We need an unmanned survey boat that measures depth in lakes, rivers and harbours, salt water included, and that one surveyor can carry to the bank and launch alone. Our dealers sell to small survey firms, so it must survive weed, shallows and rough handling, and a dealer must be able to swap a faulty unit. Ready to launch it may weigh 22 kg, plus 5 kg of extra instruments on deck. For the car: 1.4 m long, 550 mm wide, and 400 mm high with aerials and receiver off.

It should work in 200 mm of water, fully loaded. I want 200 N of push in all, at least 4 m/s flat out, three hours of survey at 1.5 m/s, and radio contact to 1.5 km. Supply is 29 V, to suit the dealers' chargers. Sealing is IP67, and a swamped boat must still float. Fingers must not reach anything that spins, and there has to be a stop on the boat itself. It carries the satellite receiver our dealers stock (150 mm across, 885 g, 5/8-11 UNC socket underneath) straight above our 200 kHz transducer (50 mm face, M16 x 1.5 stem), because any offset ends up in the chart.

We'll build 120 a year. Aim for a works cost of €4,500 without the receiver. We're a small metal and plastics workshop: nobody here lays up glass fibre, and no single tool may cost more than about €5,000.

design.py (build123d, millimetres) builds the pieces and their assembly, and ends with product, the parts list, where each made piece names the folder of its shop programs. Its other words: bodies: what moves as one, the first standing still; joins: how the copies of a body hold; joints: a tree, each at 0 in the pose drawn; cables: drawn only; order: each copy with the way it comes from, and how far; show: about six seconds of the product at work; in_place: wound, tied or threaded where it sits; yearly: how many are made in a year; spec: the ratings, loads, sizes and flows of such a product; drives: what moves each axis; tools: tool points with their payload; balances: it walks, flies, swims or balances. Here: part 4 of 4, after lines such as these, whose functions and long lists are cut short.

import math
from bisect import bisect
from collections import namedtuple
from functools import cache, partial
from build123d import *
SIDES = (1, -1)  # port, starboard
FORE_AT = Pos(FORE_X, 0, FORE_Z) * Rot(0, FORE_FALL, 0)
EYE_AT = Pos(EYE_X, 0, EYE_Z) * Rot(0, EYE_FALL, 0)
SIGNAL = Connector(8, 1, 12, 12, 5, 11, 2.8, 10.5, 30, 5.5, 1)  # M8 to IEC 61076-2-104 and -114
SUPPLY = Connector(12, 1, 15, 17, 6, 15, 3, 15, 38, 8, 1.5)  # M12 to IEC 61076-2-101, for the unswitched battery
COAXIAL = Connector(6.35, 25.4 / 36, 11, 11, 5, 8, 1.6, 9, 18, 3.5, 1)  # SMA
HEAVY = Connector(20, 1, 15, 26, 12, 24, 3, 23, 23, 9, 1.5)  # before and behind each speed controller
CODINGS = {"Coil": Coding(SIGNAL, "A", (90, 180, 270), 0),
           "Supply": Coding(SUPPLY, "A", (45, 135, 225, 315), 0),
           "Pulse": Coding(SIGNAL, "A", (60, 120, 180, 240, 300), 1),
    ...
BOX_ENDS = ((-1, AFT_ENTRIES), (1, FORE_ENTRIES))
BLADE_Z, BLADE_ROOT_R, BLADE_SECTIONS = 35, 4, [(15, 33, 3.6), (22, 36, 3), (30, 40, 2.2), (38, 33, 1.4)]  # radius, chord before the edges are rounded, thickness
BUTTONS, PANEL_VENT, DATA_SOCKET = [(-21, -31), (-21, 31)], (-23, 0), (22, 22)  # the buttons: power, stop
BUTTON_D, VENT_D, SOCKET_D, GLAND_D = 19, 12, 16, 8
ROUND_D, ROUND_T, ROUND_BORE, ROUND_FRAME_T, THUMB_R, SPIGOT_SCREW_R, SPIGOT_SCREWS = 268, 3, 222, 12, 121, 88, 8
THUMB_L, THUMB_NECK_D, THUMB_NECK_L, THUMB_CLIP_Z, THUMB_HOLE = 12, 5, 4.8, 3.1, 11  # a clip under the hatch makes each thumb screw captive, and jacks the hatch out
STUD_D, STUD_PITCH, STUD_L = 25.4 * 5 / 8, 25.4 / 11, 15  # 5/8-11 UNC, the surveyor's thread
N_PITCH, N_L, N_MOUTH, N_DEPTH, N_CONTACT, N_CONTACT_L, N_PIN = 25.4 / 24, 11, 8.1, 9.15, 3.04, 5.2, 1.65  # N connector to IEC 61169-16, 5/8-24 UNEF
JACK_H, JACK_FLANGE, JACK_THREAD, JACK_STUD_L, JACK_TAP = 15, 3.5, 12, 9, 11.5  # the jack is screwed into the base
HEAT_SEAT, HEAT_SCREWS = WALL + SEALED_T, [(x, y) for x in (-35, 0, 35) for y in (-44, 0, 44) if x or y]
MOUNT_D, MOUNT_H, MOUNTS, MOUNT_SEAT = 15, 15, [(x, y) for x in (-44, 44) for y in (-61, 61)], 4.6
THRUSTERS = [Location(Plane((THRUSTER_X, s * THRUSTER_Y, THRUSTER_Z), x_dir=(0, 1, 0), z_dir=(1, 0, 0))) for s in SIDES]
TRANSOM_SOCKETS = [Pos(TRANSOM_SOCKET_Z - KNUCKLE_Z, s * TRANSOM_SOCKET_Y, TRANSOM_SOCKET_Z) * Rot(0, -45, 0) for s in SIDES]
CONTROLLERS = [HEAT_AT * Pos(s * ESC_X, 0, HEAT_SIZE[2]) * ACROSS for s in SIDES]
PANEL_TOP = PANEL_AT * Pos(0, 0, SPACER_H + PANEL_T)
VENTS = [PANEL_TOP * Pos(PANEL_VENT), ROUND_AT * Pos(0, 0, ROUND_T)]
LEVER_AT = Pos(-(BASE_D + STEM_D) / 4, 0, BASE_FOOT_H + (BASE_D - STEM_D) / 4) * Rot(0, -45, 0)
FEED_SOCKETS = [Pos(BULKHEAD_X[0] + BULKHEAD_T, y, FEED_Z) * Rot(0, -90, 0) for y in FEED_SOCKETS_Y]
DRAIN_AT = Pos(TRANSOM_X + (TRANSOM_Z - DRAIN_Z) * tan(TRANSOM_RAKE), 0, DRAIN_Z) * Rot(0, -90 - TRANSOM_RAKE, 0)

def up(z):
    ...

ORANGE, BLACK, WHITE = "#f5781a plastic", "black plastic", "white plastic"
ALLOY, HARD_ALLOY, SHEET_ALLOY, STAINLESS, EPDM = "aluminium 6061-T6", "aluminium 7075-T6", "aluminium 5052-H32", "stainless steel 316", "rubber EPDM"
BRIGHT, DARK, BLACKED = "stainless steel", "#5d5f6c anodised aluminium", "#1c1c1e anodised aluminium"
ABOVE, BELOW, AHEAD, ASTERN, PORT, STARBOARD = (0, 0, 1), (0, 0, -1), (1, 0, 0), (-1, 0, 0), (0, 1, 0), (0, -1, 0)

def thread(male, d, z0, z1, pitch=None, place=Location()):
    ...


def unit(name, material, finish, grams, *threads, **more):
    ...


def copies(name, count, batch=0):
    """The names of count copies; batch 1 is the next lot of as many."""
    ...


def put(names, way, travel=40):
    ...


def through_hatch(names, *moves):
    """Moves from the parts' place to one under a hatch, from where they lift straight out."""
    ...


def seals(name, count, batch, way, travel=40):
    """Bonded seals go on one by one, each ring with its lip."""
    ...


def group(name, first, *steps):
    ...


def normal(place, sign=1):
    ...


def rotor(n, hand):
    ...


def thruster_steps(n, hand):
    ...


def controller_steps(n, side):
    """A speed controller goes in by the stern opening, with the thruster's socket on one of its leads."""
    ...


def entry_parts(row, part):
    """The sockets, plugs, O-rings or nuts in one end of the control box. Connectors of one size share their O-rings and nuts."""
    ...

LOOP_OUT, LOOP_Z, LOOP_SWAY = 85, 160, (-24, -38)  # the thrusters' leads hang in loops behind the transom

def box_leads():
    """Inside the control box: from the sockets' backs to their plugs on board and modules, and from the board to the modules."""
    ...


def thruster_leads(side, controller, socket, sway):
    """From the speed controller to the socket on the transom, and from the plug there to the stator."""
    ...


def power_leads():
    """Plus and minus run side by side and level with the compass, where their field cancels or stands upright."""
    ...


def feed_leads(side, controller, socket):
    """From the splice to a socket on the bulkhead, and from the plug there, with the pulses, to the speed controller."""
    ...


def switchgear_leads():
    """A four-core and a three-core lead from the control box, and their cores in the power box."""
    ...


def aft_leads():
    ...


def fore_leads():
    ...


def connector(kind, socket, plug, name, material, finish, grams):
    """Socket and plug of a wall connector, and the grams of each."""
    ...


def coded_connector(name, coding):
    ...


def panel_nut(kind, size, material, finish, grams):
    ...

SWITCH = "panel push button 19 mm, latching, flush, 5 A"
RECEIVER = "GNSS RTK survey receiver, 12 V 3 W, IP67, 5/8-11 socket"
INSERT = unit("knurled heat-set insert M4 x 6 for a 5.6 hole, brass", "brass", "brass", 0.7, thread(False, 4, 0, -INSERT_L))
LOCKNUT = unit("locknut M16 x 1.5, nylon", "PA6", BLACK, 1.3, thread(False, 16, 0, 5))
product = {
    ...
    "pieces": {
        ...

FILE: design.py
        **dict.fromkeys(("Panel spacer", "Box spacer"), unit("round spacer M4 x 2, bore 4.3, outside 8, aluminium", ALLOY, "aluminium", 0.2)),
        "Hatch spacer": unit("self-retaining round spacer M4 x 4, outside 8, glass-filled nylon", "PA6-GF30", BLACK, 0.2),  # it grips its screw, and keeps it in the hatch
        "Power clip": unit("self-adhesive latching cable clip 25 x 10, nylon", "PA6", WHITE, 2),
        "Lead clip": unit("self-adhesive latching cable clip 5 x 5, nylon", "PA6", WHITE, 0.8),
        **dict.fromkeys(("Transducer nut", "Socket nut", "Drain nut"), LOCKNUT),
        **dict.fromkeys(("Duct insert", "Box insert", "Switchgear insert", "Power insert", "Round insert", "Fore insert"), INSERT),
        "Deck gland": unit("cable gland M8 x 1.25, cable 2 to 4.2 mm, brass, with O-ring, IP68", "brass", "nickel", 6, thread(True, 8, 0, -8)),
        **{piece: bought for name, coding in CODINGS.items() for piece, bought in coded_connector(name, coding).items()},
        **connector(COAXIAL, "Coaxial socket", "Coaxial plug", "SMA, 50 ohm, IP67", "brass", "nickel", (5, 4)),
        **connector(HEAVY, "Transom socket", "Thruster plug", "M20 x 1, keyed, 3 poles, 40 A, IP68", "PA6 and brass", BLACK, (20, 16)),
        **connector(HEAVY, "Controller socket", "Controller plug", "M20 x 1, keyed, 2 poles, 50 A, and 2 signal pins, IP68", "PA6 and brass", BLACK, (20, 16)),
        "Box nut": panel_nut(SIGNAL, "M8 x 1", "brass", "nickel", 1.2),
        "Supply nut": panel_nut(SUPPLY, "M12 x 1", "brass", "nickel", 2),
        "Coaxial nut": panel_nut(COAXIAL, "1/4-36, for SMA", "brass", "nickel", 0.3),
        **dict.fromkeys(("Transom nut", "Controller nut"), panel_nut(HEAVY, "M20 x 1", "PA6", BLACK, 0.7)),
        "Rubber mount": unit("rubber buffer mount 15 x 15 M4, stud 10 mm and tapped hole", "zinc steel and rubber", "black rubber", 7.6,
                             thread(True, 4, 0, -10), thread(False, 4, MOUNT_H, MOUNT_H - 4)),
        "Switch body": unit(SWITCH, "stainless steel 304", BRIGHT, 21.6, thread(True, BUTTON_D, 0, -16, 1)),
        "Switch button": unit(SWITCH, "stainless steel 304", BRIGHT, 3.6),
        "Switch nut": unit("panel nut M19 x 1", "brass", "nickel", 4.2, thread(False, BUTTON_D, 0, 3, 1)),
        "Socket": unit("circular connector M12 A, 8 pins, panel, front mount, 30 V, 2 A", "brass", "nickel", 20, thread(True, 16, 0, -15), thread(False, 12, 4, -5, 1)),
        "Socket cap": unit("sealing cap M12 x 1", "aluminium", "nickel", 7, thread(True, 12, 0, -7, 1)),
        "Loop plug": unit("moulded cable plug M12 A, IP67", "TPU", "#1b2468 plastic", 16, thread(True, 12, 0, -7, 1)),
        "Vent": unit("membrane vent M12 x 1.5 with O-ring, IP68", "PA6", BLACK, 3, thread(True, 12, 0, -9)),
        "Vent nut": unit("locknut M12 x 1.5, nylon", "PA6", BLACK, 0.8, thread(False, 12, 0, 5)),
        "Thumb screw": unit("captive knurled thumb screw M4 x 12, grooved neck, head 14 x 7", "stainless steel 303", BRIGHT, 7, thread(True, 4, -THUMB_NECK_L, -THUMB_L)),
        "Post knob": unit("knurled knob screw M6 x 30, stainless stud", "stainless steel 303 and PA6", BLACK, 12, thread(True, 6, 0, -30)),
        "Receiver": unit(RECEIVER, "PC", WHITE, 850, thread(False, STUD_D, 0, STUD_L + 4, STUD_PITCH)),
        "Receiver bumper": unit(RECEIVER, "TPU", "#1a4690 plastic", 35),
        "Receiver plug": unit("push-pull elbow plug, 7 pins, IP68", "brass", BLACK, 22),
        "Antenna jack": unit("sealed screw-in N jack, 50 ohm, on a coaxial lead, IP68 unmated", "brass and PTFE", "nickel", 24,
                             thread(True, JACK_THREAD, 0, -JACK_STUD_L), thread(True, STUD_D, JACK_FLANGE, JACK_H, N_PITCH)),
        "Control antenna": unit("glass-fibre rod antenna 2.4 GHz, N plug", "glass fibre", "#26282a plastic", 90, thread(False, STUD_D, 0, N_L, N_PITCH)),
        "Data antenna": unit("glass-fibre rod antenna UHF, N plug", "glass fibre", "#26282a plastic", 135, thread(False, STUD_D, 0, N_L, N_PITCH)),
    },
    "bodies": {"boat": ["Hull-1"], "port rotor": rotor(1, "Port"), "starboard rotor": rotor(2, "Starboard"),
               "power button": ["Switch button-1"], "stop button": ["Switch button-2"]},
    "joins": [
        # Glue is methacrylate on the plastics and epoxy in the motors. Ferrules, post foot, eye plate, spigot and the keel joint are held by their screws and nuts,
        # and only bedded in polyurethane sealant
        # The keel's screws go in wet with it, at 0.5 N m, and it fills the gap round the heat plate's boss
        ["Keel shoe-1", "Hull-1", "glue"], ["Heat gasket-1", "Hull-1", "glue"], ["Heat plate-1", "Heat gasket-1", "glue"],
        *([name, "Hull-1", "glue"] for name in ("Deck-1", "Port pod-1", "Starboard pod-1", "Aft bulkhead-1", "Fore bulkhead-1", "Transducer well-1", "Leak probe-1", "Lead clip-2",
                                                *copies("Floor rail", 2), *copies("Side float", 2), *copies("Backing block", 2))),
        *([name, "Deck-1", "glue"] for name in ("Aft bulkhead-1", "Fore bulkhead-1", "Panel frame-1", "Round frame-1", "Fore frame-1", "Mast plate-1",
                                                "Handle plate-1", "Post foot-1", "Eye plate-1", "Eye block-1")),
        *([name, bed, "glue"] for kind, bed in (("Black ferrule", "Stern panel-1"), ("Bright ferrule", "Deck-1")) for name in copies(kind, 2)),
        *([name, bed, "glue"] for kind, bed in (("Quarter float", "Aft bulkhead-1"), ("Backing block", "Aft bulkhead-1"), ("Floor rail", "Power box-1"))
          for name in copies(kind, 2)),
        *([name, "Side float-2", "glue"] for name in copies("Power clip", 4)), ["Lead clip-1", "Side float-1", "glue"], ["Splice-1", "Quarter float-2", "glue"],
        ["Bow float-1", "Fore bulkhead-1", "glue"], ["Compass pad-1", "Side float-1", "glue"], ["Hatch stiffener-1", "Fore hatch-1", "glue"],
        ["Fore gasket-1", "Fore hatch-1", "glue"], ["Round hatch-1", "Hatch spigot-1", "glue"], ["Bow eye-1", "Eye plate-1", "weld"],
        *([f"{a}-{n}", f"{b}-{n}", how] for n in (1, 2) for a, b, how in (
            ("Stator", "Bearing tube", "glue"), ("Magnet rotor", "Rotor hub", "glue"), ("Shaft", "Rotor hub", "press"), ("Tail cone", "Duct", "glue"))),
        # The bushes are pressed in; the inserts are set hot, the battery's plug holds by its sprung contacts and the receiver's by its latch
        *([name, seat, "press"] for seat, names in {
            "Bearing tube-1": copies("Bush", 2), "Bearing tube-2": copies("Bush", 2, 1), "Duct-1": copies("Duct insert", 4), "Duct-2": copies("Duct insert", 4, 1),
            "Control box-1": copies("Box insert", 4), "Round frame-1": copies("Round insert", 2), "Fore frame-1": copies("Fore insert", 4),
            "Power box-1": copies("Switchgear insert", 6) + copies("Power insert", 2),
            "Battery-1": ["Battery plug-1"], "Receiver-1": ["Receiver plug-1"]}.items() for name in names),
        *([strap, name, "tie"] for strap in copies("Strap", 2) for name in ("Battery-1", "Battery tray-1")),  # cinched and closed by hook and loop
    ],
    "joints": [
        *({"name": f"{hand} propeller", "type": "hinge", "on": "boat", "moves": f"{hand} rotor", "at": (place * up(BLADE_Z)).position, "axis": AHEAD}
          for hand, place in zip(("port", "starboard"), THRUSTERS)),
        *({"name": name, "type": "slide", "on": "boat", "moves": f"{name} button", "at": (PANEL_TOP * Pos(*spot, 2)).position, "axis": BELOW, "range": [0, 2.5]}
          for name, spot in zip(("power", "stop"), BUTTONS)),
    ],
    # Direct drive: 900 W at 5,300 rpm at the peak, and half that torque for good
    "drives": [{"joint": f"{hand} propeller", "by": [f"Stator-{n}", f"Magnet rotor-{n}"], "rated": 0.8, "peak": 1.6, "speed": 5300 * 6, "brake": False}
               for n, hand in ((1, "port"), (2, "starboard"))],
    "tools": [{"on": "Round hatch-1", "at": VENTS[1].position, "payload_kg": 5}],  # it has no tool: further instruments ride on the after deck
    "balances": True,  # it floats with 23 of water over the blade tips and a metacentric height of 155; ashore it sits on its keel and the grilles' soles
    # Rails:  29 V, 67 A at the peak: battery, 90 A plug, 80 A fuse, 100 A contactor, two sealed 50 A plugs and 60 A speed controllers, back through the shunt (10 and 4 mm2).
    #         29 V, 1 A: from the contactor's live stud through a 2 A fuse beside it to the control board, and on through the power button.
    #         29 V, 1 A at the peak: precharge from the board's 33 ohm resistor, through a second 2 A fuse to the contactor's switched stud.
    #         12 V, 2 A from the board: contactor coil, receiver, sounder.  5 V, 2 A: computer, radio, compass.  3.3 V, 0.2 A: microcontroller.
    # Motors: each from its own speed controller by a 3 x 2.5 mm2 lead and a 40 A plug on the transom; pulses from the board, by the supply's plug. They have no brake or encoder.
    # Stop:   stop button, arming loop on the deck and the board's transistor lie in series with the contactor's coil; any one of them cuts both drives.
    #         Button and loop also cut the precharge. The board closes the contactor once the controllers' voltage has settled above 75% of the battery's:
    #         with both at their greatest idle current it settles at 87% on a flat pack. If it is lower after a second, the board breaks the precharge off.
    # Inputs: receiver and sounder module by RS232, compass by I2C, radio by UART, computer by SPI; shunt (by a Kelvin pair), battery and controller voltage by ADC;
    #         the transducer's lead ends at the sounder module, the two coaxial leads at the radio, the panel's Ethernet socket at the computer.
    #         The leak probe in the stern's sump goes to an ADC input; water there raises an alarm on the handset and calls the boat home.
    "cables": [*(cable for leads in map(thruster_leads, SIDES, CONTROLLERS, TRANSOM_SOCKETS, LOOP_SWAY) for cable in leads),
               *(cable for leads in map(feed_leads, SIDES, CONTROLLERS, FEED_SOCKETS) for cable in leads),
               *power_leads(), *switchgear_leads(), *box_leads(), *aft_leads(), *fore_leads()],
    "order": [
        {"put": ["Hull-1"]},
        put(["Port pod-1", "Starboard pod-1"], BELOW, 130),
        put("Drain O-ring-1", normal(DRAIN_AT)), put("Drain-1", normal(DRAIN_AT)), through_hatch("Drain nut-1", normal(DRAIN_AT, -20), (0, 0, 60)),
        put(["Leak probe-1", "Lead clip-2"], ABOVE, 200),
        put(["Heat gasket-1", "Transducer well-1", *copies("Floor rail", 2), *copies("Side float", 2)], ABOVE, 200),
        group("aft bulkhead", "Aft bulkhead-1", put(copies("Controller O-ring", 2), AHEAD), put(copies("Controller socket", 2), AHEAD), put(copies("Controller nut", 2), ASTERN)),
        put("@aft bulkhead", ABOVE, 200),
        put(["Heat plate-1", *copies("Backing block", 2), *copies("Quarter float", 2)], ABOVE, 200),
        put("Keel shoe-1", BELOW), put(copies("Shoe screw", len(HEAT_SCREWS)), BELOW, 50),
        group("fore bulkhead", "Fore bulkhead-1", put("Bow float-1", AHEAD)),
        put("@fore bulkhead", ABOVE, 200),
        put("Transducer seal-1", BELOW, 70), put("Transducer-1", BELOW, 100), put("Transducer nut-1", ABOVE, 200),
        group("power box", "Power box-1", put(copies("Switchgear insert", 6) + copies("Power insert", 2), ABOVE, 80),
              put(["Fuse-1", "Shunt-1", "Contactor-1", "Branch fuses-1"], ABOVE, 80), put(copies("Switchgear screw", 6) + copies("Branch screw", 2), ABOVE, 80)),
        group("battery tray", "Battery tray-1", {"put": copies("Strap", 2), "in_place": "threaded"}),
        put("@power box", ABOVE, 200), put([*copies("Power clip", 4), "Lead clip-1", "Splice-1", "Compass pad-1"], ABOVE, 120),
        put("@battery tray", ABOVE, 200), put(copies("Tray screw", 4), ABOVE, 200), put(copies("Battery pad", 2), ABOVE, 200),
        group("round frame", "Round frame-1", put(copies("Round insert", 2), ABOVE)),
        group("fore frame", "Fore frame-1", put(copies("Fore insert", 4), normal(FORE_AT))),
        group("bow eye", "Eye plate-1", put("Bow eye-1", normal(EYE_AT))),
        group("deck", "Deck-1", put(["Panel frame-1", "Mast plate-1", "Handle plate-1"], BELOW, 120), put("@round frame", BELOW, 120),
              put("@fore frame", normal(FORE_AT, -1), 130), put("Eye block-1", normal(EYE_AT, -1), 70), put("@bow eye", normal(EYE_AT)), put("Eye plate-2", normal(EYE_AT, -1), 70),
              put(copies("Eye nut", 2), normal(EYE_AT, -1), 70), put(copies("Bright ferrule", 2), ABOVE), put("Handle-2", ABOVE),
              *seals("Seal", 2, 9, BELOW, 120), put(copies("Deck handle screw", 2), BELOW, 120),
              put("Socket O-ring-2", ABOVE), put("Socket-2", ABOVE), put("Post foot-1", ABOVE), *seals("Foot seal", 4, 0, ABOVE), put(copies("Foot screw", 4), ABOVE),
              put(copies("Deck O-ring", 2), ABOVE), put(copies("Deck gland", 2), ABOVE), put(copies("Antenna seal", 2), ABOVE), put(copies("Antenna base", 2), ABOVE),
              put(copies("Antenna lever", 2), normal(LEVER_AT)), put(copies("Antenna nut", 2), BELOW, 120),
              put(copies("Jack O-ring", 2), ABOVE), put(copies("Antenna jack", 2), ABOVE)),
        put("@deck", ABOVE, 150),
        # All that may need service goes in, and comes out again, by the three hatches
        *controller_steps(1, 1), *controller_steps(2, -1),
        *thruster_steps(1, "Port"), *thruster_steps(2, "Starboard"), put(copies("Thruster plug", 2), normal(TRANSOM_SOCKETS[0])),
        group("shelf", "Shelf-1", put(copies("Rubber mount", 4), ABOVE), put(copies("Mount nut", 4), BELOW)),
        put("@shelf", ABOVE, 200), put(copies("Shelf screw", 4), ABOVE, 200),
        group("control box", "Control box-1", put(copies("Box insert", 4), ABOVE),
              put(["Control board-1", "Radio module-1", "Sounder module-1", "Computer module-1"], ABOVE, 90), put(copies("Board screw", 4) + copies("Module screw", 6), ABOVE, 90),
              *(through_hatch(entry_parts(row, part), (-25 * end, 0, 0)) for end, row in BOX_ENDS for part in ("O-ring", "socket")),
              *(put(entry_parts(row, "nut"), (end, 0, 0)) for end, row in BOX_ENDS),
              put("Box gasket-1", ABOVE), put(copies("Box spacer", 4), ABOVE), put("Box lid-1", ABOVE), put(copies("Box screw", 4), ABOVE)),
        put("@control box", ABOVE, 200), put(copies("Mount screw", 4), ABOVE, 200),
        *(through_hatch(entry_parts(row, "plug"), (9 * end, 0, 0), (0, 0, 35), (-60 * end, 0, 0)) for end, row in BOX_ENDS),
        group("compass", "Compass tongue-1", put("Compass-1", ABOVE), put(copies("Compass screw", 2), ABOVE)),
        through_hatch("@compass", (0, 0, 1), (0, -110, 0)), put(copies("Tongue screw", 2), ABOVE, 80),
        group("stern panel", "Stern panel-1", put([*copies("Switch O-ring", 2), "Vent O-ring-1", "Socket O-ring-1"], ABOVE),
              *(put([f"Switch body-{n}", f"Switch button-{n}"], ABOVE, 50) for n in (1, 2)), put(copies("Switch nut", 2), BELOW, 50),
              put(["Vent-1", "Socket-1"], ABOVE), put(["Vent nut-1", "Socket nut-1"], BELOW, 50), put("Socket cap-1", ABOVE),
              put(copies("Black ferrule", 2), ABOVE), put("Handle-1", ABOVE), *seals("Seal", 2, 8, BELOW, 60), put(copies("Stern handle screw", 2), BELOW, 60)),
        put("Panel gasket-1", ABOVE), put(copies("Panel spacer", 4), ABOVE), put("@stern panel", ABOVE, 80), *seals("Seal", 4, 0, ABOVE), put(copies("Panel screw", 4), ABOVE),
        through_hatch("Power lid-1", (0, 0, 5), (22, 0, 0)), put(copies("Power screw", 2), ABOVE, 120),
        put("Battery-1", ABOVE, 220), through_hatch("Battery plug-1", (-12, 0, 0)),
        group("fore hatch", "Fore hatch-1", put(["Hatch stiffener-1", "Fore gasket-1"], normal(FORE_AT, -1)), *seals("Seal", 4, 1, normal(FORE_AT)),
              put(copies("Hatch screw", 4), normal(FORE_AT)), put(copies("Hatch spacer", 4), normal(FORE_AT, -1))),
        put("@fore hatch", normal(FORE_AT)),
        group("round hatch", "Hatch spigot-1", put("O-ring-1", BELOW), put("Round hatch-1", ABOVE), *seals("Seal", SPIGOT_SCREWS, 1, ABOVE),
              put(copies("Spigot screw", SPIGOT_SCREWS), ABOVE), put("Vent O-ring-2", ABOVE), put("Vent-2", ABOVE), put("Vent nut-2", BELOW),
              put(copies("Instrument pillar", 4), ABOVE), *seals("Seal", 4, 5, BELOW), put(copies("Pillar screw", 4), BELOW), put(copies("Instrument screw", 4), ABOVE),
              put(copies("Thumb screw", 2), ABOVE), put(copies("Thumb clip", 2), PORT, 80)),
        put("@round hatch", ABOVE),
        put("Bung O-ring-1", normal(DRAIN_AT)), put("Bung-1", normal(DRAIN_AT)),
        put("Loop plug-1", ABOVE), put("Post-1", ABOVE), put("Post knob-1", STARBOARD, 35),
        put(["Receiver-1", "Receiver bumper-1"], ABOVE), put("Receiver plug-1", BELOW, 20), put(["Control antenna-1", "Data antenna-1"], ABOVE),
    ],
    "show": [
        {"move": {"power": 2.5}, "seconds": 0.5},
        {"move": {"port propeller": -1080, "starboard propeller": 1080}, "seconds": 2, "steady": True},
        {"move": {"port propeller": -360, "starboard propeller": 1800}, "seconds": 1.5, "steady": True},
        {"move": {"port propeller": -1440, "starboard propeller": 2880}, "seconds": 2, "steady": True},
        {"move": {"stop": 2.5}, "seconds": 0.5},
    ],
    "spec": {"size": [None, 470, 776], "grams": 16500, "volts": 29, "ip": 67,
             "loads": [{"on": f"Duct-{n}", "newtons": 100, "way": AHEAD} for n in (1, 2)]},
}
